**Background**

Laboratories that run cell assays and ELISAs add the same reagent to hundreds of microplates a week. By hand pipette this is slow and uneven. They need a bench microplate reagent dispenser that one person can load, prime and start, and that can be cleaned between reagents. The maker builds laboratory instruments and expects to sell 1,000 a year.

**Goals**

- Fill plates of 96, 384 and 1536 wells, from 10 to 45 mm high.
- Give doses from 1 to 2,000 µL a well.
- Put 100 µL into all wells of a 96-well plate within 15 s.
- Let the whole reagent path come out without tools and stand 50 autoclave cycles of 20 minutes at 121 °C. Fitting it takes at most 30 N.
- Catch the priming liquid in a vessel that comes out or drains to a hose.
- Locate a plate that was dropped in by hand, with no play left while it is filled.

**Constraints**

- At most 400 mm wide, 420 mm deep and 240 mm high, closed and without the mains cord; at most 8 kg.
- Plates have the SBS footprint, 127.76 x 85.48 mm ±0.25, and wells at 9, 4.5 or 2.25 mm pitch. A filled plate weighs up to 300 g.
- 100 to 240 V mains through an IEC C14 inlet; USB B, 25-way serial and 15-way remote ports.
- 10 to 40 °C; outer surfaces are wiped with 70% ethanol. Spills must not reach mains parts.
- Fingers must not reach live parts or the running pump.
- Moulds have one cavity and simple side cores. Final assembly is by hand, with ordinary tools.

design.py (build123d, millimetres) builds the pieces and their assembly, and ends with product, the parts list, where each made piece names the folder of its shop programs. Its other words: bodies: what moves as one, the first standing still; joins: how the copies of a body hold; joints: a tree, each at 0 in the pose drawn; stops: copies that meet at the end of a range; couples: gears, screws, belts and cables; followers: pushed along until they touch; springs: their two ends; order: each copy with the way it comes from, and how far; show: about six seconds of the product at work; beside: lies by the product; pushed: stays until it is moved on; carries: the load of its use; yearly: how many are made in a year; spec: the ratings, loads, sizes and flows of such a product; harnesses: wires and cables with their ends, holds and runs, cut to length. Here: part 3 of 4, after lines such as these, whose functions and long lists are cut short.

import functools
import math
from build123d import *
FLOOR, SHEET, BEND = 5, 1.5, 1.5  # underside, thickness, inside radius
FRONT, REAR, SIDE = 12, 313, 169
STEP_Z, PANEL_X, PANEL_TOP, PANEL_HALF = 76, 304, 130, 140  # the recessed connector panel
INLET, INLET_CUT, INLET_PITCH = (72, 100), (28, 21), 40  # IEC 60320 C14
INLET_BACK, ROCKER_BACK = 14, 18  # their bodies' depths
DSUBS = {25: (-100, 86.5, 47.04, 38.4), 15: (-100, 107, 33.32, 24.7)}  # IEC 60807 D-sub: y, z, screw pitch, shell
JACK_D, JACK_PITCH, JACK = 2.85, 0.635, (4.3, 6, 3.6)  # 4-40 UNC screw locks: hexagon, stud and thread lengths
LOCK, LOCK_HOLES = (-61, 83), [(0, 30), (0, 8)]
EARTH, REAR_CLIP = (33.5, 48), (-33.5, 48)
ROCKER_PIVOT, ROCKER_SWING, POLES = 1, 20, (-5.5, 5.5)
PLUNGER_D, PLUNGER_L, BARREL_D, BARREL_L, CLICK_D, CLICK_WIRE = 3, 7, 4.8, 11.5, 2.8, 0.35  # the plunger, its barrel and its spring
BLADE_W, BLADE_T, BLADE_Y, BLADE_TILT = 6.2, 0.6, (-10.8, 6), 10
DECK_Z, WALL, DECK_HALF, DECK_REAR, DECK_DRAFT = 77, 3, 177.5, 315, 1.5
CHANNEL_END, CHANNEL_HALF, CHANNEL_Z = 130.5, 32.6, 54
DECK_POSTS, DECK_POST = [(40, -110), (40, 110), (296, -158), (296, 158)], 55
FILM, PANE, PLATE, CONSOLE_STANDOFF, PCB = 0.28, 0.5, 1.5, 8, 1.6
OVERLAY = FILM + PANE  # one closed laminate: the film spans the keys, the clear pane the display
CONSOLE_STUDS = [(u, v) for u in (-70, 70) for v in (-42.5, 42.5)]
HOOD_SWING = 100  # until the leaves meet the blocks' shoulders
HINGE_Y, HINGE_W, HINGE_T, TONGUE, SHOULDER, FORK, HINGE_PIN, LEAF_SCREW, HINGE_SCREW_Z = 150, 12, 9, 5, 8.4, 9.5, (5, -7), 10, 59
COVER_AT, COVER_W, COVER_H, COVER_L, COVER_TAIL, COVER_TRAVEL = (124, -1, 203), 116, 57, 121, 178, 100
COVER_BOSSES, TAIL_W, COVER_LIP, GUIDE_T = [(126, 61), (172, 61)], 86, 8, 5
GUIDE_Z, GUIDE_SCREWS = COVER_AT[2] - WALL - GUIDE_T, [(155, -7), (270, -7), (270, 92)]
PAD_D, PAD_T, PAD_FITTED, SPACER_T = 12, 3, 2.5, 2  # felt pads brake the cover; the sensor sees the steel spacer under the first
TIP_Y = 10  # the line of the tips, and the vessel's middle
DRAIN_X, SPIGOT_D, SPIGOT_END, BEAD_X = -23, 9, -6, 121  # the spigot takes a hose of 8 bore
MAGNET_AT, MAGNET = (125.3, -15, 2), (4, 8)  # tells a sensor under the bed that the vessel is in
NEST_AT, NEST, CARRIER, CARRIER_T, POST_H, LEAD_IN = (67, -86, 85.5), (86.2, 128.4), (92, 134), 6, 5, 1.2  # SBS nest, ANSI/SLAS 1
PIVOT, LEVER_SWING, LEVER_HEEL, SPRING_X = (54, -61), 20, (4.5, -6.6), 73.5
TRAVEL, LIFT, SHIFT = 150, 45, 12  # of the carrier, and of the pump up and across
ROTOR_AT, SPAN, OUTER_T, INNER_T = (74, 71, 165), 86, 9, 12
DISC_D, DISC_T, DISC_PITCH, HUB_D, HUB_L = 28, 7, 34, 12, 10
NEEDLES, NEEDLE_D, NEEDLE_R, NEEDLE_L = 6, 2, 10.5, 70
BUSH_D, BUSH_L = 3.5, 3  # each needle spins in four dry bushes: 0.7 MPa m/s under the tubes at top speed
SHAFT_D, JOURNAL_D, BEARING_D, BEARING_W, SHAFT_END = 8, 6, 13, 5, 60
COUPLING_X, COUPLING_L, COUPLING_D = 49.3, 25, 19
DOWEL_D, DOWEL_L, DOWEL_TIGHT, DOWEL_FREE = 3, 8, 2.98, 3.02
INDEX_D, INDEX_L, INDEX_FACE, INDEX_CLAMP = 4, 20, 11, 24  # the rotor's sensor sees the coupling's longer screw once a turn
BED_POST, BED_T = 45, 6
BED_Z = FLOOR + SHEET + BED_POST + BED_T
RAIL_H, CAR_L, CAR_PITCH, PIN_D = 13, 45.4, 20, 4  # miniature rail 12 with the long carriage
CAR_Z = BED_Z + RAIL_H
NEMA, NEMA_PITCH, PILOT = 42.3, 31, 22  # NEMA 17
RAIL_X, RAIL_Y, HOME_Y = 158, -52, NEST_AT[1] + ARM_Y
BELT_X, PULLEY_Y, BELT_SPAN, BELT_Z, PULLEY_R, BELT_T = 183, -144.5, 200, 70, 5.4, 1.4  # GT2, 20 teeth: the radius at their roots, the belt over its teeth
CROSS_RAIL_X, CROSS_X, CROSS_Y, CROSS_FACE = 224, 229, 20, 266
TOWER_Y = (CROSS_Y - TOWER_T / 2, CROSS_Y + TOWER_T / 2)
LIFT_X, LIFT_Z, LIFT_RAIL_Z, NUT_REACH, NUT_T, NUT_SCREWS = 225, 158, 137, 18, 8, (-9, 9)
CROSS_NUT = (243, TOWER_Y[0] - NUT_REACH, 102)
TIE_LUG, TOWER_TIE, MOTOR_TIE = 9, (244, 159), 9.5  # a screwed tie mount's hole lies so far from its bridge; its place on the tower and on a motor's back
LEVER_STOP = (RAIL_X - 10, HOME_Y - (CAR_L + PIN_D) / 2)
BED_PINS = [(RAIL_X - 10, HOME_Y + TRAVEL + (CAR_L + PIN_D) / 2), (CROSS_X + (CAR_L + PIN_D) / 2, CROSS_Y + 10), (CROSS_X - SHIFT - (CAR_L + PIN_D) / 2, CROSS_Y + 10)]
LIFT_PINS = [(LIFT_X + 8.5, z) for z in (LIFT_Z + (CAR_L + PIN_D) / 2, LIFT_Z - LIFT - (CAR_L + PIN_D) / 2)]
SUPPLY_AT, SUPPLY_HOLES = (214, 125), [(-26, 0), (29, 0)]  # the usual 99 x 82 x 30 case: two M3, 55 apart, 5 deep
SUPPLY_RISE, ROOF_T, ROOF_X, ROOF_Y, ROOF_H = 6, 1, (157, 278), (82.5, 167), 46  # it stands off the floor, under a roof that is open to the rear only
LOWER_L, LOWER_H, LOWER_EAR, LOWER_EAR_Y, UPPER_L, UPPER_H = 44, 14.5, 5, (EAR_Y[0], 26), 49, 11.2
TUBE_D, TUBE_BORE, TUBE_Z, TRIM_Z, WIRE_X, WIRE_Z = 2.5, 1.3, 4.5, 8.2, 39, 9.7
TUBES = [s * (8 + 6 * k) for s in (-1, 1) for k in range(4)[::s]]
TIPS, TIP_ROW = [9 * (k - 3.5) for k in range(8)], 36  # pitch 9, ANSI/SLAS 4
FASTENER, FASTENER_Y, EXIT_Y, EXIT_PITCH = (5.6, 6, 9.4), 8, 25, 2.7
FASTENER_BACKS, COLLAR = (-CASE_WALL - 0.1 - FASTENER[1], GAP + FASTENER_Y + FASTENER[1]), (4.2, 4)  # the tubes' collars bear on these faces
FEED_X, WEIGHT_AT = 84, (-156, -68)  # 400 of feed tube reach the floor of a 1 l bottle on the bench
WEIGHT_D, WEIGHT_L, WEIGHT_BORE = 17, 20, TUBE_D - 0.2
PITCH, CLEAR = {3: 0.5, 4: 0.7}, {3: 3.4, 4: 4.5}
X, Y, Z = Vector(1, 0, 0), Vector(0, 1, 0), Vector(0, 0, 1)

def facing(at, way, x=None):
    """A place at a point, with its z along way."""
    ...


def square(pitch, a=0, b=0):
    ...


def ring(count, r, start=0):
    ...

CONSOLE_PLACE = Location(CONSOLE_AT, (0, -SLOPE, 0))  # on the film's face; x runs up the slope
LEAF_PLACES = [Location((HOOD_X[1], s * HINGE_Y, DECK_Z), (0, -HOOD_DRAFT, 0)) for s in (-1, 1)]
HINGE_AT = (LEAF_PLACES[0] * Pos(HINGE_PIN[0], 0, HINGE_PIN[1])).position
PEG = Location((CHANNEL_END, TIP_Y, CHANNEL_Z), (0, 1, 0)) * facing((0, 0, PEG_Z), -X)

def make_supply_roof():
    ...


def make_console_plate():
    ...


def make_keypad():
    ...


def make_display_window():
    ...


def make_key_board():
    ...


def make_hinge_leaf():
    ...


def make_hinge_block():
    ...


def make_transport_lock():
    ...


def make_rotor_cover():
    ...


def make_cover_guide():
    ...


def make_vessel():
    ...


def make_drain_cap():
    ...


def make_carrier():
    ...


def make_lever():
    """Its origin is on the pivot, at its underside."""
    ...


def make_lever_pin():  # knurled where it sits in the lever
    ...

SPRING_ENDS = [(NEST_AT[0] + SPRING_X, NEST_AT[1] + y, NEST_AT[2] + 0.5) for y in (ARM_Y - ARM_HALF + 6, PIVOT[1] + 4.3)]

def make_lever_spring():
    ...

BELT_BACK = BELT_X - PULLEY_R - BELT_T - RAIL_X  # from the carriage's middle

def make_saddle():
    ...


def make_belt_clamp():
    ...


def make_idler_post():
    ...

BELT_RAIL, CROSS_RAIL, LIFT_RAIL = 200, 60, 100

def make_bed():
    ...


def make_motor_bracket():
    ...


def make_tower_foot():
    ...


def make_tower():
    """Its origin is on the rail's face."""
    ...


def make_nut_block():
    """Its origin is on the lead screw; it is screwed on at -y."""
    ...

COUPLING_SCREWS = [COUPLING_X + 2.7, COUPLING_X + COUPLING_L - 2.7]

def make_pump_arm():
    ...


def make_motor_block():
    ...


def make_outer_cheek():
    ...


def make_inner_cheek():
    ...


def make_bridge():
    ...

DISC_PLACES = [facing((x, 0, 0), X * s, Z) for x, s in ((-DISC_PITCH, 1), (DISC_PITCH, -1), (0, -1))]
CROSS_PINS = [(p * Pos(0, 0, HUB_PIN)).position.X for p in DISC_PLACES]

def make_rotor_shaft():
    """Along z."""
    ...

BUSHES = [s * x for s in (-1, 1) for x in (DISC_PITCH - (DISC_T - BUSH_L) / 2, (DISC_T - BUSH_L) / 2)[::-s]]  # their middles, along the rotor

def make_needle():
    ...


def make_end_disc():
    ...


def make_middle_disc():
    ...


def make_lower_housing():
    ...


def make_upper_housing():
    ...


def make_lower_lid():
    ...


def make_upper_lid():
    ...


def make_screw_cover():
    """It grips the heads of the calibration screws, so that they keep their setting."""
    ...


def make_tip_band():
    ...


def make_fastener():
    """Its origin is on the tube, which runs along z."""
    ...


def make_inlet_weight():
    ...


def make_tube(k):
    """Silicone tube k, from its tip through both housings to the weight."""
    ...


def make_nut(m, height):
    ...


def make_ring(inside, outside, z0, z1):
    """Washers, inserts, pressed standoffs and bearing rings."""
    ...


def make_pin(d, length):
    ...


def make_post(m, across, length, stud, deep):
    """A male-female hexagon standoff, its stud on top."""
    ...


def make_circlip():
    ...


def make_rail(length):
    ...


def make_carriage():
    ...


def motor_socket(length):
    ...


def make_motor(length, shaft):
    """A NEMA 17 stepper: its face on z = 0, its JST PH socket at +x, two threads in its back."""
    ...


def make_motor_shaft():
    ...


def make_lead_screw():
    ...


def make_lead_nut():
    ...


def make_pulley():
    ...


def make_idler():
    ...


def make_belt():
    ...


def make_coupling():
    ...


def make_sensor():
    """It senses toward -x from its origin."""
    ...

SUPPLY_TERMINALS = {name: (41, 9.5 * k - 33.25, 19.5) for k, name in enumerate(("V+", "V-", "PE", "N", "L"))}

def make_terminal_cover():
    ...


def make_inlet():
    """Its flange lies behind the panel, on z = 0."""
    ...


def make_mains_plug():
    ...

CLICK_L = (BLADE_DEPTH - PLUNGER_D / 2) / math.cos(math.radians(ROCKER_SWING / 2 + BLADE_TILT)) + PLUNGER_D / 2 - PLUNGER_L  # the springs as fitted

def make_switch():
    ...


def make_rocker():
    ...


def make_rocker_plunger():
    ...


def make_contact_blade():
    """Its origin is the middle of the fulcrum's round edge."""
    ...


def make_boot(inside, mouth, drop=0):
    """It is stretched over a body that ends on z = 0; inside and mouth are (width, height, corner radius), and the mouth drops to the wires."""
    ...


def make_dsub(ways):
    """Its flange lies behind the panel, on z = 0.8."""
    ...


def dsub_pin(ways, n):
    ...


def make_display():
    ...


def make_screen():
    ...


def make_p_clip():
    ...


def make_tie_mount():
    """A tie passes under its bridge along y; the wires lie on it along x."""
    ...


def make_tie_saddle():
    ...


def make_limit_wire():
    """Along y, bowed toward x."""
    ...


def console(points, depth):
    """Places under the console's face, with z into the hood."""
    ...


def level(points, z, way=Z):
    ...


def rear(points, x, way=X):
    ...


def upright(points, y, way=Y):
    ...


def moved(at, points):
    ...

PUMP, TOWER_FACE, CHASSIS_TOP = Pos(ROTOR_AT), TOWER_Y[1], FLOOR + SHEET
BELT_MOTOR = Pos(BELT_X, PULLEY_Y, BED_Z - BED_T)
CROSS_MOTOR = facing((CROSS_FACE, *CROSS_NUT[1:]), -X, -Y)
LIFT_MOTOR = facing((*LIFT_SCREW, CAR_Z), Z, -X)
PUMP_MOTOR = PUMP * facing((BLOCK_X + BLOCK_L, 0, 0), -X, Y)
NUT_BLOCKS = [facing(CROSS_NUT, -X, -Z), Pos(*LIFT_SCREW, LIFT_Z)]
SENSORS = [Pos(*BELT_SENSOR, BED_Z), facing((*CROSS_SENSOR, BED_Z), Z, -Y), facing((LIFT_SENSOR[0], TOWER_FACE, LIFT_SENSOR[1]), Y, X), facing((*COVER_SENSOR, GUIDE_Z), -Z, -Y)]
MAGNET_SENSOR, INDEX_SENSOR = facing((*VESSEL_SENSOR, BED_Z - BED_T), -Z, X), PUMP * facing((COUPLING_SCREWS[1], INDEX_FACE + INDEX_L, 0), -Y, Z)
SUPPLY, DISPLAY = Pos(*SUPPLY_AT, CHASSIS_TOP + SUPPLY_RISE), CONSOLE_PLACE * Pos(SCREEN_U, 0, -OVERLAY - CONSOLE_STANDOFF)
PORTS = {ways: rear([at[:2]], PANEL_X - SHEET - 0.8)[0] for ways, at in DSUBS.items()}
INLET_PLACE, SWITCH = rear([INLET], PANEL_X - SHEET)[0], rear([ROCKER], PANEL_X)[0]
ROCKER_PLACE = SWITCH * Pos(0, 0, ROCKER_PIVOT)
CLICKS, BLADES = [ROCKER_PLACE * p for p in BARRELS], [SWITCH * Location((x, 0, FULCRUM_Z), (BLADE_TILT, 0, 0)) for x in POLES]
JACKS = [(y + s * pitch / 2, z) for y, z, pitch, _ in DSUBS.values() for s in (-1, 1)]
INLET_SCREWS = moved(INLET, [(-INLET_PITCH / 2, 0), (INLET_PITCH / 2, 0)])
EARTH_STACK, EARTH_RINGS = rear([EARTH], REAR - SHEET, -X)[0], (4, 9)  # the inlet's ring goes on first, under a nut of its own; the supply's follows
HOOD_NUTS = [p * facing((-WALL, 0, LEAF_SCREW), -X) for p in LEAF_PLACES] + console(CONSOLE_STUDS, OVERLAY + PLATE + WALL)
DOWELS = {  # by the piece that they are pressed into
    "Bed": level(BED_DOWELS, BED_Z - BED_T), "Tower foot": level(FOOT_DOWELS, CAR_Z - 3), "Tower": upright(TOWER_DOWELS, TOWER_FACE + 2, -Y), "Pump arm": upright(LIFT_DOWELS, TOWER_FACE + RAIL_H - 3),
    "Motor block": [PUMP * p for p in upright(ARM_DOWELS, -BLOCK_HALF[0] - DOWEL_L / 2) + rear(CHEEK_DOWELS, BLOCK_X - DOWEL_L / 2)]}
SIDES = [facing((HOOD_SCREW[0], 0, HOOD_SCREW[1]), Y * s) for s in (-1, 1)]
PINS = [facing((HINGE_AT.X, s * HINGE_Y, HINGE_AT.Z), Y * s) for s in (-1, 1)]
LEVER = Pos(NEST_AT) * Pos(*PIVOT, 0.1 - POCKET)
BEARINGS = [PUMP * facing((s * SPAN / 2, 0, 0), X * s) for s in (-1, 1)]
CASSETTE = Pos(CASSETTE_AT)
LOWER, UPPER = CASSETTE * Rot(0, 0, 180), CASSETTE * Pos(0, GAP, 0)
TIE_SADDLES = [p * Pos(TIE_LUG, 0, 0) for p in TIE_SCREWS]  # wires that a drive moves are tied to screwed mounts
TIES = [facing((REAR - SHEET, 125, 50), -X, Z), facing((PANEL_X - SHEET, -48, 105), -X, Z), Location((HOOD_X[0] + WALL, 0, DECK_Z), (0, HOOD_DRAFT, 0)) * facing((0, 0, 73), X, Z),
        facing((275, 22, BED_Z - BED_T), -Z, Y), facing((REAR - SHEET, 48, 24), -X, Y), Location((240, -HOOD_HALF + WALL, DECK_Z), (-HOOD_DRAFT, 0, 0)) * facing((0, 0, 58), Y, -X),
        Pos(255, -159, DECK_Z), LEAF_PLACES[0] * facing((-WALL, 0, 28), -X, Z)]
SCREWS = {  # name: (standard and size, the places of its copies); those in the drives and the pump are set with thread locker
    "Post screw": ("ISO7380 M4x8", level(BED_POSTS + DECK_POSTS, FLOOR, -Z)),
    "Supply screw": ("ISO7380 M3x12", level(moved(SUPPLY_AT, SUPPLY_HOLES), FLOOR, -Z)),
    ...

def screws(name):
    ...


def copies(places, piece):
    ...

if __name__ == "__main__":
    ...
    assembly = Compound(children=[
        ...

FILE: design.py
        SUPPLY * make_terminal_cover(),  # Terminal cover-1
        *copies(level(moved(SUPPLY_AT, SUPPLY_HOLES), CHASSIS_TOP), make_ring(3.2, 12, 0, SUPPLY_RISE)),  # Supply spacer
        Pos(0, 0, CHASSIS_TOP) * make_supply_roof(),  # Supply roof-1
        INLET_PLACE * make_inlet(),  # Mains inlet-1
        INLET_PLACE * make_mains_plug(),  # Mains plug-1
        SWITCH * make_switch(),  # Mains switch-1
        ROCKER_PLACE * make_rocker(),  # Rocker-1
        *copies(CLICKS, make_ring(CLICK_D - 2 * CLICK_WIRE, CLICK_D, 0, CLICK_L)),  # Rocker spring
        *copies([p * Pos(0, 0, CLICK_L) for p in CLICKS], make_rocker_plunger()),  # Rocker plunger
        *copies(BLADES, make_contact_blade()),  # Contact blade
        INLET_PLACE * Pos(0, 0, -INLET_BACK) * make_boot((27, 20, 3), (20, 10, 3)),  # Inlet boot-1
        SWITCH * Pos(0, 0, -ROCKER_BACK) * make_boot((21, 28, 0.5), (16, 17, 3), 5),  # Switch boot-1
        PORTS[25] * make_dsub(25),  # Serial connector-1
        PORTS[15] * make_dsub(15),  # Remote connector-1
        *copies(rear(JACKS, PANEL_X + 0.5 + JACK[0], -X), make_post(JACK_D, 4.75, *JACK)),  # Jack screw
        *copies(rear(JACKS + INLET_SCREWS, PANEL_X), make_ring(3.2, 7, 0, 0.5)),  # Small washer
        *copies(rear(moved(LOCK, LOCK_HOLES), PANEL_X + 12), make_ring(4.3, 9, 0, 0.8)),  # Large washer
        *copies(rear([EARTH, REAR_CLIP], REAR), make_ring(4.3, 8, 0, 0.8)),  # Rear lock washer
        *copies([EARTH_STACK * Pos(0, 0, z) for z in (0, EARTH_RINGS[0] + 1)], make_ring(4.3, 8, 0, 0.8)),  # Earth lock washer
        *copies([EARTH_STACK * Pos(0, 0, z - 3.2) for z in EARTH_RINGS], make_nut(4, 3.2)),  # Earth nut
        EARTH_STACK * Pos(0, 0, EARTH_RINGS[1] + 1) * make_nut(4, 5),  # Earth lock nut-1
        rear([REAR_CLIP], REAR - SHEET - 2.4, -X)[0] * make_nut(4, 3.2),  # Clip nut-1
        rear([REAR_CLIP], REAR - SHEET, -X)[0] * make_p_clip(),  # Cable clip-1
        *copies(TIES, make_tie_mount()),  # Tie mount
        *copies(TIE_SADDLES, make_tie_saddle()),  # Tie saddle
        Pos(PANEL_X, *LOCK) * make_transport_lock(),  # Transport lock-1
        *copies([Pos(REAR, s * HINGE_Y, HINGE_SCREW_Z) for s in (-1, 1)], make_hinge_block()),  # Hinge block
        *copies(LEAF_PLACES, make_hinge_leaf()),  # Hinge leaf
        *copies([p * facing((0, 0, -HINGE_W / 2), -Z) for p in PINS], make_nut(3, 4)),  # Hinge nut
        *copies(HOOD_NUTS + [PEG * facing((0, 0, -WALL - 0.05), -Z)], make_ring(3.2, 9, 0, 0.8)),  # Wide washer
        *copies([p * Pos(0, 0, 0.8) for p in HOOD_NUTS], make_nut(3, 4)),  # Hood nut
        PEG * facing((0, 0, -WALL - 0.85), -Z) * make_nut(3, 4),  # Peg nut-1
        CONSOLE_PLACE * Pos(0, 0, -OVERLAY - PLATE) * make_console_plate(),  # Console plate-1
        CONSOLE_PLACE * Pos(0, 0, -OVERLAY) * make_display_window(),  # Display window-1
        CONSOLE_PLACE * Pos(0, 0, -FILM) * make_keypad(),  # Keypad film-1
        *copies(console(CONSOLE_STUDS, OVERLAY), make_pin(3, 12)),  # Console stud
        CONSOLE_PLACE * Pos(0, 0, -OVERLAY - CONSOLE_STANDOFF - PCB) * make_key_board(),  # Key board-1
        DISPLAY * make_display(),  # Display-1
        DISPLAY * make_screen(),  # Screen-1
        Pos(COVER_AT) * make_rotor_cover(),  # Rotor cover-1
        Pos(0, 0, GUIDE_Z) * make_cover_guide(),  # Cover guide-1
        *copies(level(moved(COVER_AT, COVER_BOSSES), GUIDE_Z - PAD_FITTED), make_ring(6, PAD_D, 0, PAD_T)),  # Cover pad
        *copies(level(moved(COVER_AT, COVER_BOSSES), GUIDE_Z - PAD_FITTED, -Z), make_ring(3.2, PAD_D, 0, SPACER_T)),  # Cover washer
        Pos(0, TIP_Y, CHANNEL_Z) * make_vessel(),  # Priming vessel-1
        Pos(0, TIP_Y, CHANNEL_Z) * Pos(MAGNET_AT) * make_pin(*MAGNET),  # Vessel magnet-1
        Pos(DRAIN_X, TIP_Y, CHANNEL_Z + SPIGOT_END) * make_drain_cap(),  # Drain cap-1
        Pos(0, 0, BED_Z) * make_bed(),  # Bed-1
        facing((RAIL_X, RAIL_Y, BED_Z), Z, Y) * make_rail(BELT_RAIL),  # Carrier rail-1
        Pos(CROSS_RAIL_X, CROSS_Y, BED_Z) * make_rail(CROSS_RAIL),  # Cross rail-1
        facing((LIFT_X, TOWER_FACE, LIFT_RAIL_Z), Y, Z) * make_rail(LIFT_RAIL),  # Lift rail-1
        *copies([facing((RAIL_X, HOME_Y, BED_Z), Z, Y), Pos(CROSS_X, CROSS_Y, BED_Z), facing((LIFT_X, TOWER_FACE, LIFT_Z), Y, Z)], make_carriage()),  # Carriage
        *copies(level(BED_PINS, BED_Z - BED_T) + upright(LIFT_PINS, TOWER_Y[0]), make_pin(PIN_D, 14)),  # Stop pin
        Pos(*LEVER_STOP, BED_Z - BED_T) * make_pin(PIN_D, 35),  # Home pin-1
        *copies(SENSORS, make_sensor()),  # Sensor
        MAGNET_SENSOR * make_sensor(),  # Vessel sensor-1
        INDEX_SENSOR * make_pin(INDEX_D, INDEX_L),  # Rotor sensor-1
        *copies(sum(DOWELS.values(), []), make_pin(DOWEL_D, DOWEL_L)),  # Dowel
        BELT_MOTOR * make_motor(34, 5),  # Belt motor-1
        BELT_MOTOR * make_motor_shaft(),  # Belt motor shaft-1
        Pos(BELT_X, PULLEY_Y, BELT_Z) * make_pulley(),  # Pulley-1
        Pos(BELT_X, PULLEY_Y + BELT_SPAN, BELT_Z) * make_idler(),  # Idler-1
        Pos(BELT_X, PULLEY_Y + BELT_SPAN, BED_Z) * make_idler_post(),  # Idler post-1
        Pos(BELT_X, PULLEY_Y + BELT_SPAN, BELT_Z + 4.42) * make_circlip(),  # Idler clip-1
        Pos(BELT_X, PULLEY_Y + BELT_SPAN / 2, BELT_Z) * make_belt(),  # Belt-1
        Pos(RAIL_X, HOME_Y, CAR_Z) * make_saddle(),  # Saddle-1
        Pos(RAIL_X + BELT_BACK, HOME_Y, CAR_Z) * make_belt_clamp(),  # Belt clamp-1
        Pos(NEST_AT) * make_carrier(),  # Carrier-1
        LEVER * make_lever(),  # Locking lever-1
        LEVER * make_lever_pin(),  # Lever pin-1
        facing(SPRING_ENDS[0], -Y) * make_lever_spring(),  # Lever spring-1
        Pos(CROSS_FACE, CROSS_NUT[1], BED_Z) * make_motor_bracket(),  # Motor bracket-1
        *copies([CROSS_MOTOR, LIFT_MOTOR], make_motor(34, 8)),  # Screw motor
        *copies([CROSS_MOTOR, LIFT_MOTOR], make_lead_screw()),  # Lead screw
        *copies([p * Pos(0, 0, NUT_T / 2) for p in NUT_BLOCKS], make_lead_nut()),  # Lead nut
        *copies(NUT_BLOCKS, make_nut_block()),  # Nut block
        Pos(0, 0, CAR_Z) * make_tower_foot(),  # Tower foot-1
        Pos(0, TOWER_FACE, 0) * make_tower(),  # Tower-1
        PUMP * make_pump_arm(),  # Pump arm-1
        PUMP * make_motor_block(),  # Motor block-1
        PUMP * make_inner_cheek(),  # Inner cheek-1
        PUMP * make_outer_cheek(),  # Outer cheek-1
        PUMP * make_bridge(),  # Bridge-1
        PUMP_MOTOR * make_motor(48, 5),  # Pump motor-1
        PUMP_MOTOR * Rot(0, 0, -90) * make_motor_shaft(),  # Pump motor shaft-1
        PUMP * facing((COUPLING_X, 0, 0), X, Z) * make_coupling(),  # Coupling-1

        *copies(BEARINGS, make_ring(8.3, BEARING_D, 0, BEARING_W)),  # Bearing outer ring
        *copies(BEARINGS, make_ring(JOURNAL_D, 8.2, 0, BEARING_W)),  # Bearing inner ring
        PUMP * facing((0, 0, 0), X, Z) * make_rotor_shaft(),  # Rotor shaft-1
        *copies([PUMP * p for p in DISC_PLACES[:2]], make_end_disc()),  # End disc
        PUMP * DISC_PLACES[2] * make_middle_disc(),  # Middle disc-1
        *copies([PUMP * Pos(x, 0, -HUB_D / 2) for x in CROSS_PINS], make_pin(2, HUB_D)),  # Disc pin
        *copies([PUMP * facing((0, 0, 0), X, Z) * Pos(*p, -NEEDLE_L / 2) for p in ring(NEEDLES, NEEDLE_R, 30)], make_needle()),  # Needle
        *copies([PUMP * facing((x, 0, 0), X, Z) * Pos(*p) for x in BUSHES for p in ring(NEEDLES, NEEDLE_R, 30)], make_ring(NEEDLE_D + 0.04, BUSH_D, -BUSH_L / 2, BUSH_L / 2)),  # Needle bush
        LOWER * make_lower_housing(),  # Lower housing-1
        LOWER * Pos(0, 0, LOWER_H) * make_lower_lid(),  # Lower lid-1
        LOWER * Pos(0, TIP_ROW, LOWER_H) * make_tip_band(),  # Tip band-1
        UPPER * make_upper_housing(),  # Upper housing-1
        UPPER * Pos(0, 0, UPPER_H) * make_upper_lid(),  # Upper lid-1
        UPPER * facing((0, UPPER_L + 3, TRIM_Z), -Y, X) * make_screw_cover(),  # Screw cover-1
        *copies([CASSETTE * facing((x, y, TUBE_Z), -Y, X) for y in (FASTENER_BACKS[0] + FASTENER[1], FASTENER_BACKS[1]) for x in TUBES], make_fastener()),  # Tube fastener
        *copies([CASSETTE * facing((s * WIRE_X, 0, WIRE_Z), Z * s, X * s) for s in (-1, 1)], make_limit_wire()),  # Limit wire
        CASSETTE * facing((*WEIGHT_AT, WEIGHT_D / 2), -X, -Y) * make_inlet_weight(),  # Inlet weight-1
        CASSETTE * make_tube(0),  # Tube A-1
        CASSETTE * make_tube(1),  # Tube B-1
        CASSETTE * make_tube(2),  # Tube C-1
        CASSETTE * make_tube(3),  # Tube D-1
        CASSETTE * make_tube(4),  # Tube E-1
        CASSETTE * make_tube(5),  # Tube F-1
        CASSETTE * make_tube(6),  # Tube G-1
        CASSETTE * make_tube(7),  # Tube H-1
        *screws("Post screw"),  # Post screw
        *screws("Supply screw"),  # Supply screw
        *screws("Roof screw"),  # Roof screw
        *screws("Peg screw"),  # Peg screw
        *screws("Tie screw"),  # Tie screw
        *screws("Board screw"),  # Board screw
        *screws("Console screw"),  # Console screw
        *screws("Inlet screw"),  # Inlet screw
        *screws("Earth stud"),  # Earth stud
        *screws("Clip screw"),  # Clip screw
        *screws("Lock screw"),  # Lock screw
        *screws("Long lock screw"),  # Long lock screw
        *screws("Hinge block screw"),  # Hinge block screw
        *screws("Leaf screw"),  # Leaf screw
        *screws("Hinge pin"),  # Hinge pin
        *screws("Hood screw"),  # Hood screw
        *screws("Guide screw"),  # Guide screw
        *screws("Cover screw"),  # Cover screw
        *screws("Rail screw"),  # Rail screw
        *screws("Belt motor screw"),  # Belt motor screw
        *screws("Pulley screw"),  # Pulley screw
        *screws("Idler screw"),  # Idler screw
        *screws("Clamp screw"),  # Clamp screw
        *screws("Carrier screw"),  # Carrier screw
        *screws("Sensor screw"),  # Sensor screw
        *screws("Bracket screw"),  # Bracket screw
        *screws("Cross motor screw"),  # Cross motor screw
        *screws("Foot screw"),  # Foot screw
        *screws("Tower screw"),  # Tower screw
        *screws("Lift motor screw"),  # Lift motor screw
        *screws("Cross block screw"),  # Cross block screw
        *screws("Lift block screw"),  # Lift block screw
        *screws("Nut screw"),  # Nut screw
        *screws("Carriage screw"),  # Carriage screw
        *screws("Arm screw"),  # Arm screw
        *screws("Pump motor screw"),  # Pump motor screw
        *screws("Cheek screw"),  # Cheek screw
        *screws("Bridge screw"),  # Bridge screw
        *screws("Coupling screw"),  # Coupling screw
        *screws("Index screw"),  # Index screw
        *screws("Sensor set screw"),  # Sensor set screw
        *screws("Calibration screw"),  # Calibration screw
        *screws("Lid screw"),  # Lid screw
    ])


# ======== product ========
def named(name, first=1, last=None):
    """The copies first to last of a piece; of a screw, all of them if no number is given."""
    last = last or (len(SCREWS[name][1]) if name in SCREWS and first == 1 else first)
    return [f"{name}-{k}" for k in range(first, last + 1)]


def each(*names):
    return [copy for name in names for copy in named(name)]


def dowels(*hosts):
    pressed_in = [host for host, places in DOWELS.items() for _ in places]
    return [f"Dowel-{k}" for k, host in enumerate(pressed_in, 1) if host in hosts]


def bushes(row):
    return named("Needle bush", NEEDLES * row + 1, NEEDLES * (row + 1))


def made(name, material, finish, **more):
    return {name: {"folder": name.lower().replace(" ", "_"), "material": material, "finish": finish, **more}}


def bought(name, what, finish="steel", material="steel", grams=None, **more):
    return {name: {"bought": what, "finish": finish, "material": material, **({"grams": grams} if grams else {}), **more}}


def thread(male, d, start, end, pitch=None):
    return {"male": male, "d": d, "pitch": pitch or PITCH[d], "from": list(start), "to": list(end)}


def post_threads(m, length, stud, deep, pitch=None):
    return [thread(False, m, (0, 0, 0), (0, 0, deep), pitch), thread(True, m, (0, 0, length), (0, 0, length + stud), pitch)]


def put(names, way, travel=40, **more):
    return {"put": [names] if isinstance(names, str) else names, "from": list(way), "travel": travel, **more}


def point(place, *at):
    return list((place * Pos(*at)).position)


def direction(place, way):
    return list((place * Pos(way)).position - place.position)


ALU, PALE, SILVER, BLUE = "aluminium 6061-T6", "#c3cad3 plastic", "#b4b0ac anodised aluminium", "#3f78b4 plastic"
RAIL = "profile rail and carriage miniature 12, long, rail cut to length"
BELT_STEPPER, PUMP_STEPPER = "NEMA stepper motor 17, 42 x 34, D shaft 5, 0.26 N m, 1.3 A, cogging torque 16 N mm unpowered", "NEMA stepper motor 17, 42 x 48, D shaft 5, 0.55 N m, 1.5 A"
SCREW_STEPPER, SWITCH_UNIT = "NEMA 17 linear stepper, Tr8 x 2 screw 100 long with flanged nut, 120 N, 1.3 A", "snap-in mains rocker switch, two poles, 250 V 16 A, 5 N; its springs 0.9 N/mm, free length 10"
TFT = "colour TFT display module 3.5 in, 320 x 240, SPI, 3.3 V 0.4 W"
MOTOR_THREADS = [thread(False, 3, (*p, 0), (*p, -4.5)) for p in square(NEMA_PITCH)]
BACK_THREADS = {length: [thread(False, 3, (x, 0, -length), (x, 0, 5 - length)) for x in (-MOTOR_TIE, MOTOR_TIE)] for length in (34, 48)}
TUBE_NAMES = [f"Tube {row}" for row in "ABCDEFGH"]
NORMAL = Plane(CONSOLE_PLACE).z_dir

pieces = {
    **made("Chassis", "steel DC01", "#3b6196 paint"), **made("Deck", "ABS V0", PALE), **made("Hood", "ABS V0", PALE),
    **made("Console plate", "aluminium 5052-H32", "aluminium"), **made("Keypad film", "PET", "#aab2c4 plastic", flexible=True),
    **made("Display window", "PET", "clear"), **made("Supply roof", "galvanised steel DX51D", "zinc steel"), **made("Screw cover", "silicone", "black rubber"),
    **made("Key board", "FR4", "green"), **made("Main board", "FR4", "green"),
    **made("Hinge leaf", ALU, SILVER), **made("Hinge block", ALU, SILVER), **made("Transport lock", ALU, "#c02828 anodised aluminium"),
    **made("Rotor cover", "PC", BLUE), **made("Cover guide", "acetal (POM)", "white plastic"),
    **made("Priming vessel", "PP", "#4f93b0 plastic"), **made("Drain cap", "silicone", "white rubber"),
    **made("Carrier", ALU, "#948c88 anodised aluminium"), **made("Locking lever", "acetal (POM)", "white plastic"),
    **made("Lever pin", "stainless steel 303", "stainless steel"), **made("Lever spring", "stainless steel 304", "stainless steel"),
    **made("Idler post", "stainless steel 303", "stainless steel"), **made("Motor bracket", "steel DC01", "zinc steel"),
    **{k: v for name in ("Saddle", "Belt clamp", "Bed", "Tower foot", "Tower", "Nut block", "Pump arm", "Inner cheek", "Outer cheek", "Bridge") for k, v in made(name, ALU, SILVER).items()},
    **made("Motor block", ALU, "#3a3a3c anodised aluminium"), **made("Rotor shaft", "stainless steel 303", "stainless steel"),
    **made("End disc", "acetal (POM)", "black plastic"), **made("Middle disc", "acetal (POM)", "black plastic"),
    **{k: v for name in ("Lower housing", "Lower lid", "Upper housing", "Upper lid", "Tube fastener") for k, v in made(name, "PPSU", "#24262b plastic").items()},
    **made("Tip band", "PP medical", "white plastic"), **made("Inlet weight", "PEEK", "#c8b48c plastic"), **made("Needle", "stainless steel 304", "stainless steel"),
    **{name: {"bought": size} for name, (size, _) in SCREWS.items()},
    **{k: v for name in ("Calibration screw", "Lid screw", "Peg screw") for k, v in bought(name, SCREWS[name][0], "stainless steel", "stainless steel 304").items()},
    **{name: {"bought": size} for name, size in {
        "Foot": "FOOT 16x5", "Deck insert": "INSERT M4x6", "Standoff": "STANDOFF M3x8", "Small clinch nut": "CLINCH M3", "Large clinch nut": "CLINCH M4", "Console stud": "STUD M3x12",
        "Small washer": "ISO7089 M3", "Large washer": "ISO7089 M4", "Peg nut": "ISO10511 M3", "Dowel": "ISO2338 3x8",
        "Earth nut": "ISO4032 M4", "Earth lock nut": "ISO10511 M4", "Clip nut": "ISO4032 M4", "Hood nut": "ISO10511 M3", "Hinge nut": "ISO10511 M3", "Stop pin": "ISO2338 4x14", "Home pin": "ISO2338 4x35", "Idler clip": "DIN6799 4"}.items()},
    **{k: v for name in ("Bearing outer ring", "Bearing inner ring") for k, v in bought(name, "BEARING 686", "stainless steel", "stainless steel 440C").items()},
    **bought("Disc pin", "coiled spring pin ISO 8750 2 x 12", "stainless steel", "stainless steel 304"),
    **{k: v for name in ("Earth lock washer", "Rear lock washer") for k, v in bought(name, "serrated lock washer DIN 6798 A 4.3", "zinc steel").items()},
    **bought("Wide washer", "large plain washer ISO 7093, 3.2 x 9 x 0.8", "zinc steel"), **bought("Supply spacer", "aluminium spacer 3.2 x 12 x 6", "aluminium", "aluminium 6061"),
    **bought("Needle bush", "dry plain bearing bush 2 x 3.5 x 3, PTFE-filled PEEK, PV 1.3 MPa m/s", "black plastic", "PEEK"),
    **bought("Vessel magnet", "nickel-plated SmCo rod magnet 4 x 8, to 300 C", "nickel", "samarium cobalt", 0.8),
    **bought("Cover washer", "steel spacer 3.2 x 12 x 2", "zinc steel"), **bought("Cover pad", "wool felt washer SAE F-10, 6 x 12 x 3", "felt", "felt"),
    **bought("Bed post", "male-female hexagon standoff M4 x 45 + 6", "nickel", "brass", threads=post_threads(4, BED_POST, 6, 8)),
    **bought("Deck post", "male-female hexagon standoff M4 x 55 + 6", "nickel", "brass", threads=post_threads(4, DECK_POST, 6, 8)),
    **bought("Jack screw", "D-sub jack screw 4-40 UNC", "brass", "brass", threads=post_threads(JACK_D, *JACK, JACK_PITCH)),
    **bought("Power supply", "enclosed power supply 100-240 V to 24 V 50 W, with input fuse", "aluminium", "aluminium", 230, threads=[thread(False, 3, (*p, 0), (*p, 5)) for p in SUPPLY_HOLES]),
    **bought("Terminal cover", "clip-on cover for a terminal block, 5 ways at 9.5", "clear", "PC"),
    **bought("Mains inlet", "IEC appliance inlet C14, 10 A, rear flange with M3 inserts", "black plastic", "PA6", 14, threads=[thread(False, 3, (x, 0, 0), (x, 0, -5)) for x in (-INLET_PITCH / 2, INLET_PITCH / 2)]),
    **bought("Mains plug", "moulded C13 plug of a detachable mains cord", "black plastic", "PVC", 30),
    **bought("Mains switch", SWITCH_UNIT, "black plastic", "PA6", 10), **bought("Rocker", SWITCH_UNIT, "black plastic", "PA6", 3),
    **bought("Rocker spring", SWITCH_UNIT, "stainless steel", "stainless steel 304"), **bought("Rocker plunger", SWITCH_UNIT, "white plastic", "PA6"), **bought("Contact blade", SWITCH_UNIT, "brass", "brass"),
    **bought("Inlet boot", "insulating terminal boot 27 x 20 x 35, V-0", "black rubber", "TPE"), **bought("Switch boot", "insulating terminal boot 21 x 28 x 35, V-0", "black rubber", "TPE"),
    **{k: v for name, ways, grams in (("Serial connector", 25, 12), ("Remote connector", 15, 8))
       for k, v in bought(name, f"D-sub {ways} plug, panel mount, 4-40 inserts, solder cups", "nickel", grams=grams,
                          threads=[thread(False, JACK_D, (s * DSUBS[ways][2] / 2, 0, 0.8), (s * DSUBS[ways][2] / 2, 0, -2.7), JACK_PITCH) for s in (-1, 1)]).items()},
    **bought("USB socket", "USB B socket, right-angled, for soldering to a board", "nickel", grams=4),
    **bought("Cable clip", "nylon P-clip 3.5 mm, 10 wide, M4", "black plastic", "PA6"), **bought("Tie mount", "adhesive cable tie mount 12 x 12", "white plastic", "PA6"),
    **bought("Tie saddle", "screw-on cable tie mount 19 x 12, hole 3.2", "white plastic", "PA6"),
    **bought("Display", TFT, "black plastic", "FR4", 55), **bought("Screen", TFT, "#4a58a8 plastic", "glass", 15),
    **bought("Sensor", "flat inductive proximity sensor 8 x 8 x 23, 24 V NPN, with lead", "black plastic", "PBT", 5),
    **bought("Vessel sensor", "flat magnetic proximity sensor 8 x 8 x 23, 2 mT, 24 V NPN, with lead", "black plastic", "PBT", 5),
    **bought("Rotor sensor", "inductive proximity sensor, plain barrel 4 x 20, flush, range 1.5, 3 kHz, 24 V NPN, with lead", "stainless steel", "stainless steel 304", 1.2),
    **{k: v for name in ("Carrier rail", "Cross rail", "Lift rail") for k, v in bought(name, RAIL).items()},
    **bought("Carriage", RAIL, grams=54, threads=[thread(False, 3, (*p, RAIL_H), (*p, RAIL_H - 3.5)) for p in square(CAR_PITCH)]),
    **bought("Belt motor", BELT_STEPPER, "black paint", grams=220, threads=MOTOR_THREADS + BACK_THREADS[34]), **bought("Belt motor shaft", BELT_STEPPER),
    **bought("Pump motor", PUMP_STEPPER, "black paint", grams=365, threads=MOTOR_THREADS + BACK_THREADS[48]), **bought("Pump motor shaft", PUMP_STEPPER),
    **bought("Screw motor", SCREW_STEPPER, "black paint", grams=214, threads=MOTOR_THREADS + BACK_THREADS[34]),
    **bought("Lead screw", SCREW_STEPPER, "stainless steel", "stainless steel 304", 35, threads=[thread(True, 8, (0, 0, 3), (0, 0, 100), 2)]),
    **bought("Lead nut", SCREW_STEPPER, "brass", "brass", 14, threads=[thread(False, 8, (0, 0, -10), (0, 0, 5), 2)]),
    **bought("Pulley", "GT2 drive pulley, 20 teeth, bore 5, one set screw", "aluminium", "aluminium 6061", 6, threads=[thread(False, 3, (2.5, 0, -8), (8, 0, -8))]),
    **bought("Idler", "ball-bearing idler pulley GT2, 20 teeth, bore 5", "aluminium", "aluminium 6061", 5),
    **bought("Belt", "timing belt round-tooth 2 mm, 6 wide, endless, 440 long", "black rubber", "rubber", 3.3, flexible=True),
    **bought("Coupling", "helical beam coupling 19 x 25, bores 6 and 5", "aluminium", "aluminium 7075", 15, threads=[thread(False, 4, (3, 0, x - COUPLING_X), (9.5, 0, x - COUPLING_X)) for x in COUPLING_SCREWS]),
    **bought("Limit wire", "coated stainless wire rope 1 mm, 90 between swaged stops", "black plastic", "stainless steel 316", flexible=True),
    **{k: v for name in TUBE_NAMES for k, v in bought(name, "two-stop silicone pump tube 1.3 x 2.5, 50 Shore A, collars 77 apart", "#e4e2da rubber", "silicone", tube=TUBE_D).items()},
}

bodies = {
    "frame": ["Chassis-1"],
    "pulley": each("Belt motor shaft", "Pulley", "Pulley screw"),
    "idler": ["Idler-1"],
    "carrier": each("Carriage", "Saddle", "Belt clamp", "Clamp screw", "Carrier", "Carrier screw", "Lever spring"),
    "lever": each("Locking lever", "Lever pin"),
    "cross screw": ["Lead screw-1"],
    "tower": ["Carriage-2", "Screw motor-2", "Sensor-3", "Sensor screw-3", *dowels("Tower foot", "Tower"), *named("Tie saddle", 2, 3), *named("Tie screw", 2, 3),
              *named("Stop pin", 4, 5), *named("Rail screw", 7, 10), *named("Nut screw", 1, 4),
              *each("Tower foot", "Tower", "Lift rail", "Nut block", "Lead nut", "Foot screw", "Tower screw", "Lift motor screw", "Cross block screw")],
    "lift screw": ["Lead screw-2"],
    "pump": ["Carriage-3", "Nut block-2", "Lead nut-2", *named("Nut screw", 5, 8), *named("Bearing outer ring", 1, 2), *dowels("Pump arm", "Motor block"), "Tie screw-1", "Rotor sensor-1", "Sensor set screw-1",
             *each("Pump arm", "Motor block", "Inner cheek", "Outer cheek", "Bridge", "Pump motor", "Tie saddle", "Lift block screw", "Carriage screw", "Arm screw", "Pump motor screw", "Cheek screw", "Bridge screw")],
    "rotor": [*named("Bearing inner ring", 1, 2), *named("End disc", 1, 2), *named("Disc pin", 1, 3), *named("Needle", 1, NEEDLES), *named("Needle bush", 1, NEEDLES * len(BUSHES)),
              *each("Rotor shaft", "Middle disc", "Coupling", "Coupling screw", "Index screw", "Pump motor shaft")],  # each needle also spins in its bushes
    "hood": [*each("Hood", "Console plate", "Display window", "Keypad film", "Key board", "Display", "Screen", "Cover guide", "Console screw", "Guide screw", "Leaf screw", "Hinge pin"), "Sensor-4", "Sensor screw-4",
             "Tie mount-3", "Tie mount-6", "Tie mount-8", *named("Standoff", 5, 14), *named("Console stud", 1, 4), *named("Wide washer", 1, 6), *named("Hood nut", 1, 6), *named("Hinge leaf", 1, 2), *named("Hinge nut", 1, 2)],
    "right screw": ["Hood screw-1"],
    "left screw": ["Hood screw-2"],
    "cover": each("Rotor cover", "Cover screw") + named("Cover washer", 1, 2) + named("Cover pad", 1, 2),
    "vessel": ["Priming vessel-1", "Vessel magnet-1"],
    "cap": ["Drain cap-1"],
    "rocker": ["Rocker-1", *named("Rocker spring", 1, 2)],
    **{f"plunger {k}": [f"Rocker plunger-{k}"] for k in (1, 2)},
    **{f"blade {k}": [f"Contact blade-{k}"] for k in (1, 2)},
    "plug": ["Mains plug-1"],
}

joins = [
    *[[c, "Chassis-1", "glue"] for c in named("Foot", 1, 4) + ["Tie mount-1", "Tie mount-2", "Tie mount-5"]], ["Tie mount-4", "Bed-1", "glue"], ["Tie mount-7", "Deck-1", "glue"],
    ["USB socket-1", "Main board-1", "glue"],  # soldered
    *[[f"Tie mount-{k}", "Hood-1", "glue"] for k in (3, 6, 8)],
    *[[c, "Chassis-1", "press"] for c in named("Standoff", 1, 4) + named("Small clinch nut", 1, 2) + named("Large clinch nut", 1, 2)],  # self-clinching: the sheet flows into their undercuts
    *[[c, "Console plate-1", "press"] for c in named("Standoff", 5, 14) + named("Console stud", 1, 4)], *[[c, "Supply roof-1", "press"] for c in named("Small clinch nut", 3, 4)],
    *[[c, f"{host}-1", "press"] for host in DOWELS for c in dowels(host)], ["Vessel magnet-1", "Priming vessel-1", "press"],
    *[[c, "Deck-1", "press"] for c in named("Deck insert", 1, 4)],  # knurled, and sunk in hot
    *[[c, "Bed-1", "press"] for c in named("Stop pin", 1, 3) + ["Home pin-1"]], *[[c, "Tower-1", "press"] for c in named("Stop pin", 4, 5)],
    ["Keypad film-1", "Display window-1", "glue"], ["Display window-1", "Console plate-1", "glue"],
    ["Mains switch-1", "Chassis-1", "snap"], ["Terminal cover-1", "Power supply-1", "clamp"], ["Idler clip-1", "Idler post-1", "snap"], ["Lever pin-1", "Locking lever-1", "press"],
    ["Inlet boot-1", "Mains inlet-1", "press"], ["Switch boot-1", "Mains switch-1", "press"],
    *[[c, wheel, "press"] for row, wheel in enumerate(("End disc-1", "Middle disc-1", "Middle disc-1", "End disc-2")) for c in bushes(row)],
    *[[c, "Screw cover-1", "press"] for c in named("Calibration screw")],
    *[[c, "Rotor shaft-1", "press"] for c in named("Bearing inner ring", 1, 2) + named("Disc pin", 1, 3)],
    *[[f"Tube fastener-{k + 1}", f"{TUBE_NAMES[k % 8]}-1", "snap"] for k in range(16)],
    *[[c, end, "press"] for c in each(*TUBE_NAMES) for end in ("Tip band-1", "Inlet weight-1")],
]

UNSCREWED, UNPLUGGED = 18 * 360, 200  # the hood opens with its screws out and the cord out of its way
joints = [
    {"name": "belt motor", "type": "hinge", "on": "frame", "moves": "pulley", "at": point(BELT_MOTOR), "axis": [0, 0, 1], "range": [-TRAVEL * 9, 0]},
    {"name": "idler", "type": "hinge", "on": "frame", "moves": "idler", "at": [BELT_X, PULLEY_Y + BELT_SPAN, BELT_Z], "axis": [0, 0, 1]},
    {"name": "carrier", "type": "slide", "on": "frame", "moves": "carrier", "at": [RAIL_X, HOME_Y, CAR_Z], "axis": [0, 1, 0], "range": [0, TRAVEL]},
    {"name": "lever", "type": "hinge", "on": "carrier", "moves": "lever", "at": point(LEVER), "axis": [0, 0, -1], "range": [0, LEVER_SWING], "after": {"carrier": 50}},
    {"name": "cross motor", "type": "hinge", "on": "frame", "moves": "cross screw", "at": point(CROSS_MOTOR), "axis": [1, 0, 0], "range": [0, SHIFT * 180]},
    {"name": "cross", "type": "slide", "on": "frame", "moves": "tower", "at": [CROSS_X, CROSS_Y, CAR_Z], "axis": [1, 0, 0], "range": [-SHIFT, 0]},
    {"name": "lift motor", "type": "hinge", "on": "tower", "moves": "lift screw", "at": point(LIFT_MOTOR), "axis": [0, 0, 1], "range": [0, LIFT * 180]},
    {"name": "lift", "type": "slide", "on": "tower", "moves": "pump", "at": [LIFT_X, TOWER_FACE + RAIL_H, LIFT_Z], "axis": [0, 0, 1], "range": [-LIFT, 0]},
    {"name": "rotor", "type": "hinge", "on": "pump", "moves": "rotor", "at": list(ROTOR_AT), "axis": [1, 0, 0]},
    *[{"name": name, "type": "screw", "on": "frame", "moves": name, "at": point(side), "axis": direction(side, Z), "pitch": PITCH[3], "range": [0, UNSCREWED], "comes_out": True}
      for name, side in zip(("right screw", "left screw"), SIDES)],
    {"name": "hood", "type": "hinge", "on": "frame", "moves": "hood", "at": list(HINGE_AT), "axis": [0, 1, 0], "range": [0, HOOD_SWING], "holds_by": "hand", "after": {"right screw": UNSCREWED, "left screw": UNSCREWED, "plug": UNPLUGGED}},
    {"name": "cover", "type": "slide", "on": "hood", "moves": "cover", "at": list(COVER_AT), "axis": [-1, 0, 0], "range": [0, COVER_TRAVEL], "holds_by": ["Cover pad-1", "Cover guide-1"]},
    {"name": "vessel", "type": "slide", "on": "frame", "moves": "vessel", "at": [0, TIP_Y, CHANNEL_Z], "axis": [-1, 0, 0], "range": [0, 140], "comes_out": True, "holds_by": ["Priming vessel-1", "Deck-1"]},
    {"name": "cap", "type": "slide", "on": "vessel", "moves": "cap", "at": [DRAIN_X, TIP_Y, CHANNEL_Z], "axis": [0, 0, -1], "range": [0, 10], "comes_out": True, "holds_by": ["Drain cap-1", "Priming vessel-1"]},
    {"name": "rocker", "type": "hinge", "on": "frame", "moves": "rocker", "at": point(ROCKER_PLACE), "axis": [0, 1, 0], "range": [0, ROCKER_SWING], "holds_by": ["Rocker plunger-1", "Contact blade-1"]},
    *[{"name": f"plunger {k}", "type": "slide", "on": "rocker", "moves": f"plunger {k}", "at": point(p, 0, 0, CLICK_L), "axis": direction(p, -Z), "range": [0, 1]} for k, p in enumerate(CLICKS, 1)],
    *[{"name": f"blade {k}", "type": "hinge", "on": "frame", "moves": f"blade {k}", "at": point(p), "axis": [0, -1, 0], "range": [0, 2 * BLADE_TILT]} for k, p in enumerate(BLADES, 1)],
    {"name": "plug", "type": "slide", "on": "frame", "moves": "plug", "at": point(INLET_PLACE), "axis": [1, 0, 0], "range": [0, UNPLUGGED], "loose": True},
]

order = [
    {"put": ["Chassis-1"]},
    put(named("Foot", 1, 4) + named("Standoff", 1, 4), -Z, 15),
    {"group": "board", "steps": [{"put": ["Main board-1"]}, put("USB socket-1", Z, 15)]},
    {"put": ["@board"], "path": [[-12, 0, 0], [0, 0, 130]]}, put(named("Board screw"), Z, 130),
    put("Small clinch nut-1", Y, 10), put("Small clinch nut-2", -Y, 10), put(named("Large clinch nut", 1, 2) + ["Tie mount-1", "Tie mount-2", "Tie mount-5"], -X, 10),
    put(named("Hinge block", 1, 2) + ["Transport lock-1"], X, 20), put(each("Hinge block screw", "Serial connector", "Remote connector"), -X, 15),
    put(named("Small washer", 1, 6) + named("Large washer", 1, 2) + named("Rear lock washer", 1, 2), X, 10),
    put(named("Jack screw", 1, 4) + each("Lock screw", "Long lock screw", "Earth stud", "Clip screw"), X, 30),
    put(each("Earth lock washer", "Cable clip", "Mains inlet"), -X, 20), put(each("Earth nut", "Clip nut"), -X, 20),
    put("Earth lock washer-2", -X, 15), put("Earth nut-2", -X, 15), put("Earth lock nut-1", -X, 15),
    put(named("Inlet screw"), X, 15), put(each("Mains switch", "Rocker") + named("Rocker spring", 1, 2) + named("Rocker plunger", 1, 2) + named("Contact blade", 1, 2), X, 35),
    put(named("Supply spacer", 1, 2), Z, 10), put("Power supply-1", Z, 40), put(named("Supply screw"), -Z, 15), put("Terminal cover-1", Z, 20),
    put(each("Inlet boot", "Switch boot"), -X, 20),  # the wires are led through them before they are plugged
    {"group": "drives", "steps": [
        {"put": ["Bed-1"]},
        put(named("Stop pin", 1, 3) + dowels("Bed") + each("Home pin", "Idler post"), Z), put(named("Bed post", 1, 5) + ["Idler screw-1", "Tie mount-4", "Vessel sensor-1"], -Z, 15), put("Sensor screw-5", -Z, 15),
        put(each("Belt motor", "Belt motor shaft"), -Z), put(named("Belt motor screw"), Z, 15),
        put(each("Carrier rail", "Carriage"), Z), put(named("Rail screw", 1, 4), Z, 20, aside={"Carriage-1": [0, 75, 0]}),
        put(["Cross rail-1", "Carriage-2"], Z), put("Rail screw-5", Z, 20), put("Rail screw-6", Z, 20, aside={"Carriage-2": [-6.5, 0, 0]}),
        put(each("Pulley", "Idler", "Motor bracket") + named("Sensor", 1, 2), Z), put(named("Sensor screw", 1, 2) + named("Bracket screw"), Z, 15), put(each("Pulley screw", "Idler clip"), X, 15),
        {"put": ["Belt-1"], "in_place": "wound"},  # laid over both wheels and tensioned by the idler's post
        put("Saddle-1", Z), put("Belt clamp-1", Z), put(named("Clamp screw"), X, 20),
        put(["Screw motor-1", "Lead screw-1"], X, 110), put(named("Cross motor screw"), -X, 20),
        {"group": "tower", "steps": [
            {"put": ["Tower foot-1"]}, put("Tower-1", Z), put(named("Tower screw") + dowels("Tower foot"), -Z, 20), put(named("Stop pin", 4, 5) + dowels("Tower"), Y, 20),
            put(["Screw motor-2", "Lead screw-2"], -Z, 110), put(named("Lift motor screw"), Z, 20),
            put("Tie saddle-2", -Z, 10), put("Tie screw-2", -Z, 10), put("Tie saddle-3", -Y, 10), put("Tie screw-3", -Y, 10)]},
        put("@tower", Z, 60), put(named("Foot screw"), Z, 12),
        put("Nut block-1", -X, 85), put(named("Cross block screw"), Y, 20), put("Lead nut-1", -X, 85), put(named("Nut screw", 1, 4), -X, 20),
        put(["Lift rail-1", "Carriage-3", "Sensor-3"], Y, 15), put(named("Rail screw", 7, 8) + ["Sensor screw-3"], Y, 15), put(named("Rail screw", 9, 10), Y, 15, aside={"Carriage-3": [0, 0, -40]})]},
    {"put": ["@drives"], "path": [[0, 0, 8], [-4, 3, 0], [0, 0, 140]]}, put(named("Post screw", 1, 5), -Z, 15),
    {"group": "roof", "steps": [{"put": ["Supply roof-1"]}, put(named("Small clinch nut", 3, 4), Z, 10)]},
    {"put": ["@roof"], "path": [[-120, 0, 0], [0, 0, 80]]}, put(named("Roof screw"), -Z, 10),
    {"group": "deck", "steps": [
        {"put": ["Deck-1"]}, put(named("Deck insert", 1, 4), -Z, 15), put(named("Deck post", 1, 4), -Z, 15),
        put("Peg screw-1", direction(PEG, Z), 15), put("Wide washer-7", direction(PEG, -Z), 10), put("Peg nut-1", direction(PEG, -Z), 10)]},
    put("@deck", Z, 200), put(named("Post screw", 6, 9), -Z, 15), put("Tie mount-7", Z, 10),
    {"group": "carrier", "steps": [{"put": ["Carrier-1"]}, put("Lever spring-1", -Y, 20), put("Locking lever-1", Z, 25), put("Lever pin-1", -Z, 15)]},
    put("@carrier", Z, 30), put(named("Carrier screw"), Z, 25),
    {"group": "arm", "steps": [{"put": ["Pump arm-1"]}, put("Nut block-2", Y, 20), put(named("Lift block screw") + dowels("Pump arm"), -Y, 20)]},
    put("@arm", Z, 70), put(named("Carriage screw"), Y, 40), put("Lead nut-2", Z, 25), put(named("Nut screw", 5, 8), Z, 20),
    {"group": "pump", "steps": [
        {"group": "outer disc", "steps": [{"put": ["End disc-1"]}, put(bushes(0), X, 15)]},
        {"group": "middle disc", "steps": [{"put": ["Middle disc-1"]}, put(bushes(1), -X, 15), put(bushes(2), X, 15)]},
        {"group": "inner disc", "steps": [{"put": ["End disc-2"]}, put(bushes(3), -X, 15)]},
        {"group": "rotor", "steps": [
            {"put": ["Rotor shaft-1"]}, put("@middle disc", X, 80), put("@inner disc", X, 45), put(named("Needle", 1, NEEDLES), -X, 80), put("@outer disc", -X, 30), put(named("Disc pin", 1, 3), Z, 25),
            put(["Bearing inner ring-1", "Bearing outer ring-1"], -X, 10), put(["Bearing inner ring-2", "Bearing outer ring-2"], X, 25)]},
        {"put": ["@rotor"]}, put("Inner cheek-1", X, 25), put("Bridge-1", -Y, 30), put("Outer cheek-1", -X, 15), put(named("Bridge screw", 1, 2), X, 25), put(named("Bridge screw", 3, 4), -X, 25),
        put("Coupling-1", X, 20), put("Coupling screw-1", Z, 25),
        {"group": "pump drive", "steps": [
            {"put": ["Motor block-1"]}, put(dowels("Motor block")[:2], -Y, 10), put(dowels("Motor block")[2:], -X, 10),
            put(each("Pump motor", "Pump motor shaft"), X, 30), put(named("Pump motor screw"), -X, 35)]},
        put("@pump drive", X, 30), put(each("Cheek screw", "Tie saddle"), X, 40), put("Index screw-1", Z, 25), put("Rotor sensor-1", Y, 25), put(["Sensor set screw-1", "Tie screw-1"], X, 15)]},
    {"put": ["@pump"], "path": [[0, 5, 0], [-90, 0, 0]]}, put(named("Arm screw"), -Y, 15),
    {"group": "hood", "steps": [
        {"put": ["Hood-1"]},
        {"group": "console", "steps": [{"put": ["Console plate-1"]}, put(named("Standoff", 5, 14) + named("Console stud", 1, 4), NORMAL, 15), put("Display window-1", NORMAL, 10), put("Keypad film-1", NORMAL, 10)]},
        put("@console", NORMAL, 20), put(named("Wide washer", 3, 6), -NORMAL, 10), put(named("Hood nut", 3, 6), -NORMAL, 10), put(each("Display", "Screen"), -NORMAL, 15), put("Key board-1", -NORMAL, 15), put(named("Console screw"), -NORMAL, 10),
        put(named("Hinge leaf", 1, 2), X, 15), put(named("Leaf screw"), direction(LEAF_PLACES[0], X), 20),
        put(named("Wide washer", 1, 2), direction(LEAF_PLACES[0], -X), 10), put(named("Hood nut", 1, 2), direction(LEAF_PLACES[0], -X), 10),
        put("Rotor cover-1", -X, 185), put("Cover guide-1", -Z, 130), put(each("Guide screw") + named("Cover pad", 1, 2) + ["Sensor-4"], -Z, 20),
        put(named("Cover washer", 1, 2), -Z, 20), put(named("Cover screw") + ["Sensor screw-4"], -Z, 20), put("Tie mount-3", X, 10), put("Tie mount-6", Y, 10), put("Tie mount-8", -X, 10)]},
    put("@hood", Z, 130),  # its harness is plugged and tied with the hood swung open
    put(["Hinge pin-1", "Hood screw-1"], -Y, 20), put(["Hinge pin-2", "Hood screw-2"], Y, 20), put("Hinge nut-1", Y, 8), put("Hinge nut-2", -Y, 8),
    {"group": "vessel", "steps": [{"put": ["Priming vessel-1"]}, put("Vessel magnet-1", -Z, 15)]},
    put("@vessel", -X, 150), put("Drain cap-1", -Z, 15), put("Mains plug-1", X, 25),
    put(["Lower housing-1", "Upper housing-1", "Inlet weight-1"], Z), put(named("Limit wire", 1, 2) + ["Tip band-1"], Z, 25),
    {"put": each(*TUBE_NAMES), "in_place": "threaded"}, put(named("Tube fastener", 1, 16), Z, 25),
    put(named("Calibration screw"), Y, 50), put(each("Lower lid", "Upper lid"), Z, 20), put(named("Lid screw"), Z, 15), put("Screw cover-1", Y, 10),
]

DISPLAY_NETS = ["+3V3", "GND", "SCK", "MOSI", "CS", "DC", "RST"]
CONSOLE_NETS = DISPLAY_NETS + ["SCL", "SDA", "COVER", "+24V"]
COLOURS = ["red", "black", "yellow", "green", "blue", "white", "grey", "violet", "orange", "brown", "pink"]


def header(ref, board="Main board-1"):
    return {"board": board, "ref": ref, "keyed": "labels"}


def end(on, by, place, at, out, **more):
    return {"on": on, "by": by, "at": point(place, *at), "out": direction(place, out), **more}


def motor_end(on, place, length=34):
    return end(on, "JST PH 6", place, motor_socket(length), X, row=direction(place, Y))


def tie(k, name="Tie mount", places=TIES):
    return {"tie": f"{name}-{k}", "at": point(places[k - 1], 0, 0, 5), "along": direction(places[k - 1], X)}


def saddle(k):
    return tie(k, "Tie saddle", TIE_SADDLES)


def coils(name, board, motor):
    return [[f"{name}_{net}", f"{board}.{k + 1}", f"{motor}.{pin}", f"AWG26 {colour}", 1.1] for k, (net, pin, colour) in enumerate((("A2", 4, "green"), ("A1", 1, "black"), ("B1", 3, "red"), ("B2", 6, "blue")))]


def straight(nets, pins=None, colours=COLOURS):
    """Wires from end a to end b, pin for pin."""
    return [[net, f"a.{k + 1}", f"b.{pins[k] if pins else k + 1}", f"AWG28 {colours[k]}", 0.15] for k, net in enumerate(nets)]


def sensor_lead(k, net, plug, run, after, **holds):
    copy, place = (named("Sensor", 1, 4) + ["Vessel sensor-1"])[k - 1], (SENSORS + [MAGNET_SENSOR])[k - 1]
    return {"name": f"Sensor {k}", "after": after, "ends": {"a": plug, "b": end(copy, "lead", place, (23, 0, 4), X, row=direction(place, Y))}, "holds": holds,
            "runs": [{"via": ["b", *run, "a"], "cover": "sleeve"}], "wires": straight(["+24V", net, "GND"], colours=["brown", "black", "blue"])}


def port_lead(name, ways, ref, nets, pins, run):
    place = PORTS[ways]
    cups = end(f"{name} connector-1", "solder", place, (*dsub_pin(ways, pins[1]), -8), -Z, pins={str(n): point(place, *dsub_pin(ways, n), -8) for n in pins})
    return {"name": name, "after": "Power supply-1", "ends": {"a": header(ref), "b": cups}, "runs": [["b", *run, "a"]], "wires": straight(nets, pins)}


def terminals(*names):
    pins = {name: point(SUPPLY, *SUPPLY_TERMINALS[name]) for name in names}
    return {"on": "Power supply-1", "by": "fork", "at": [sum(c) / len(names) for c in zip(*pins.values())], "out": [1, 0, 0], "pins": pins}
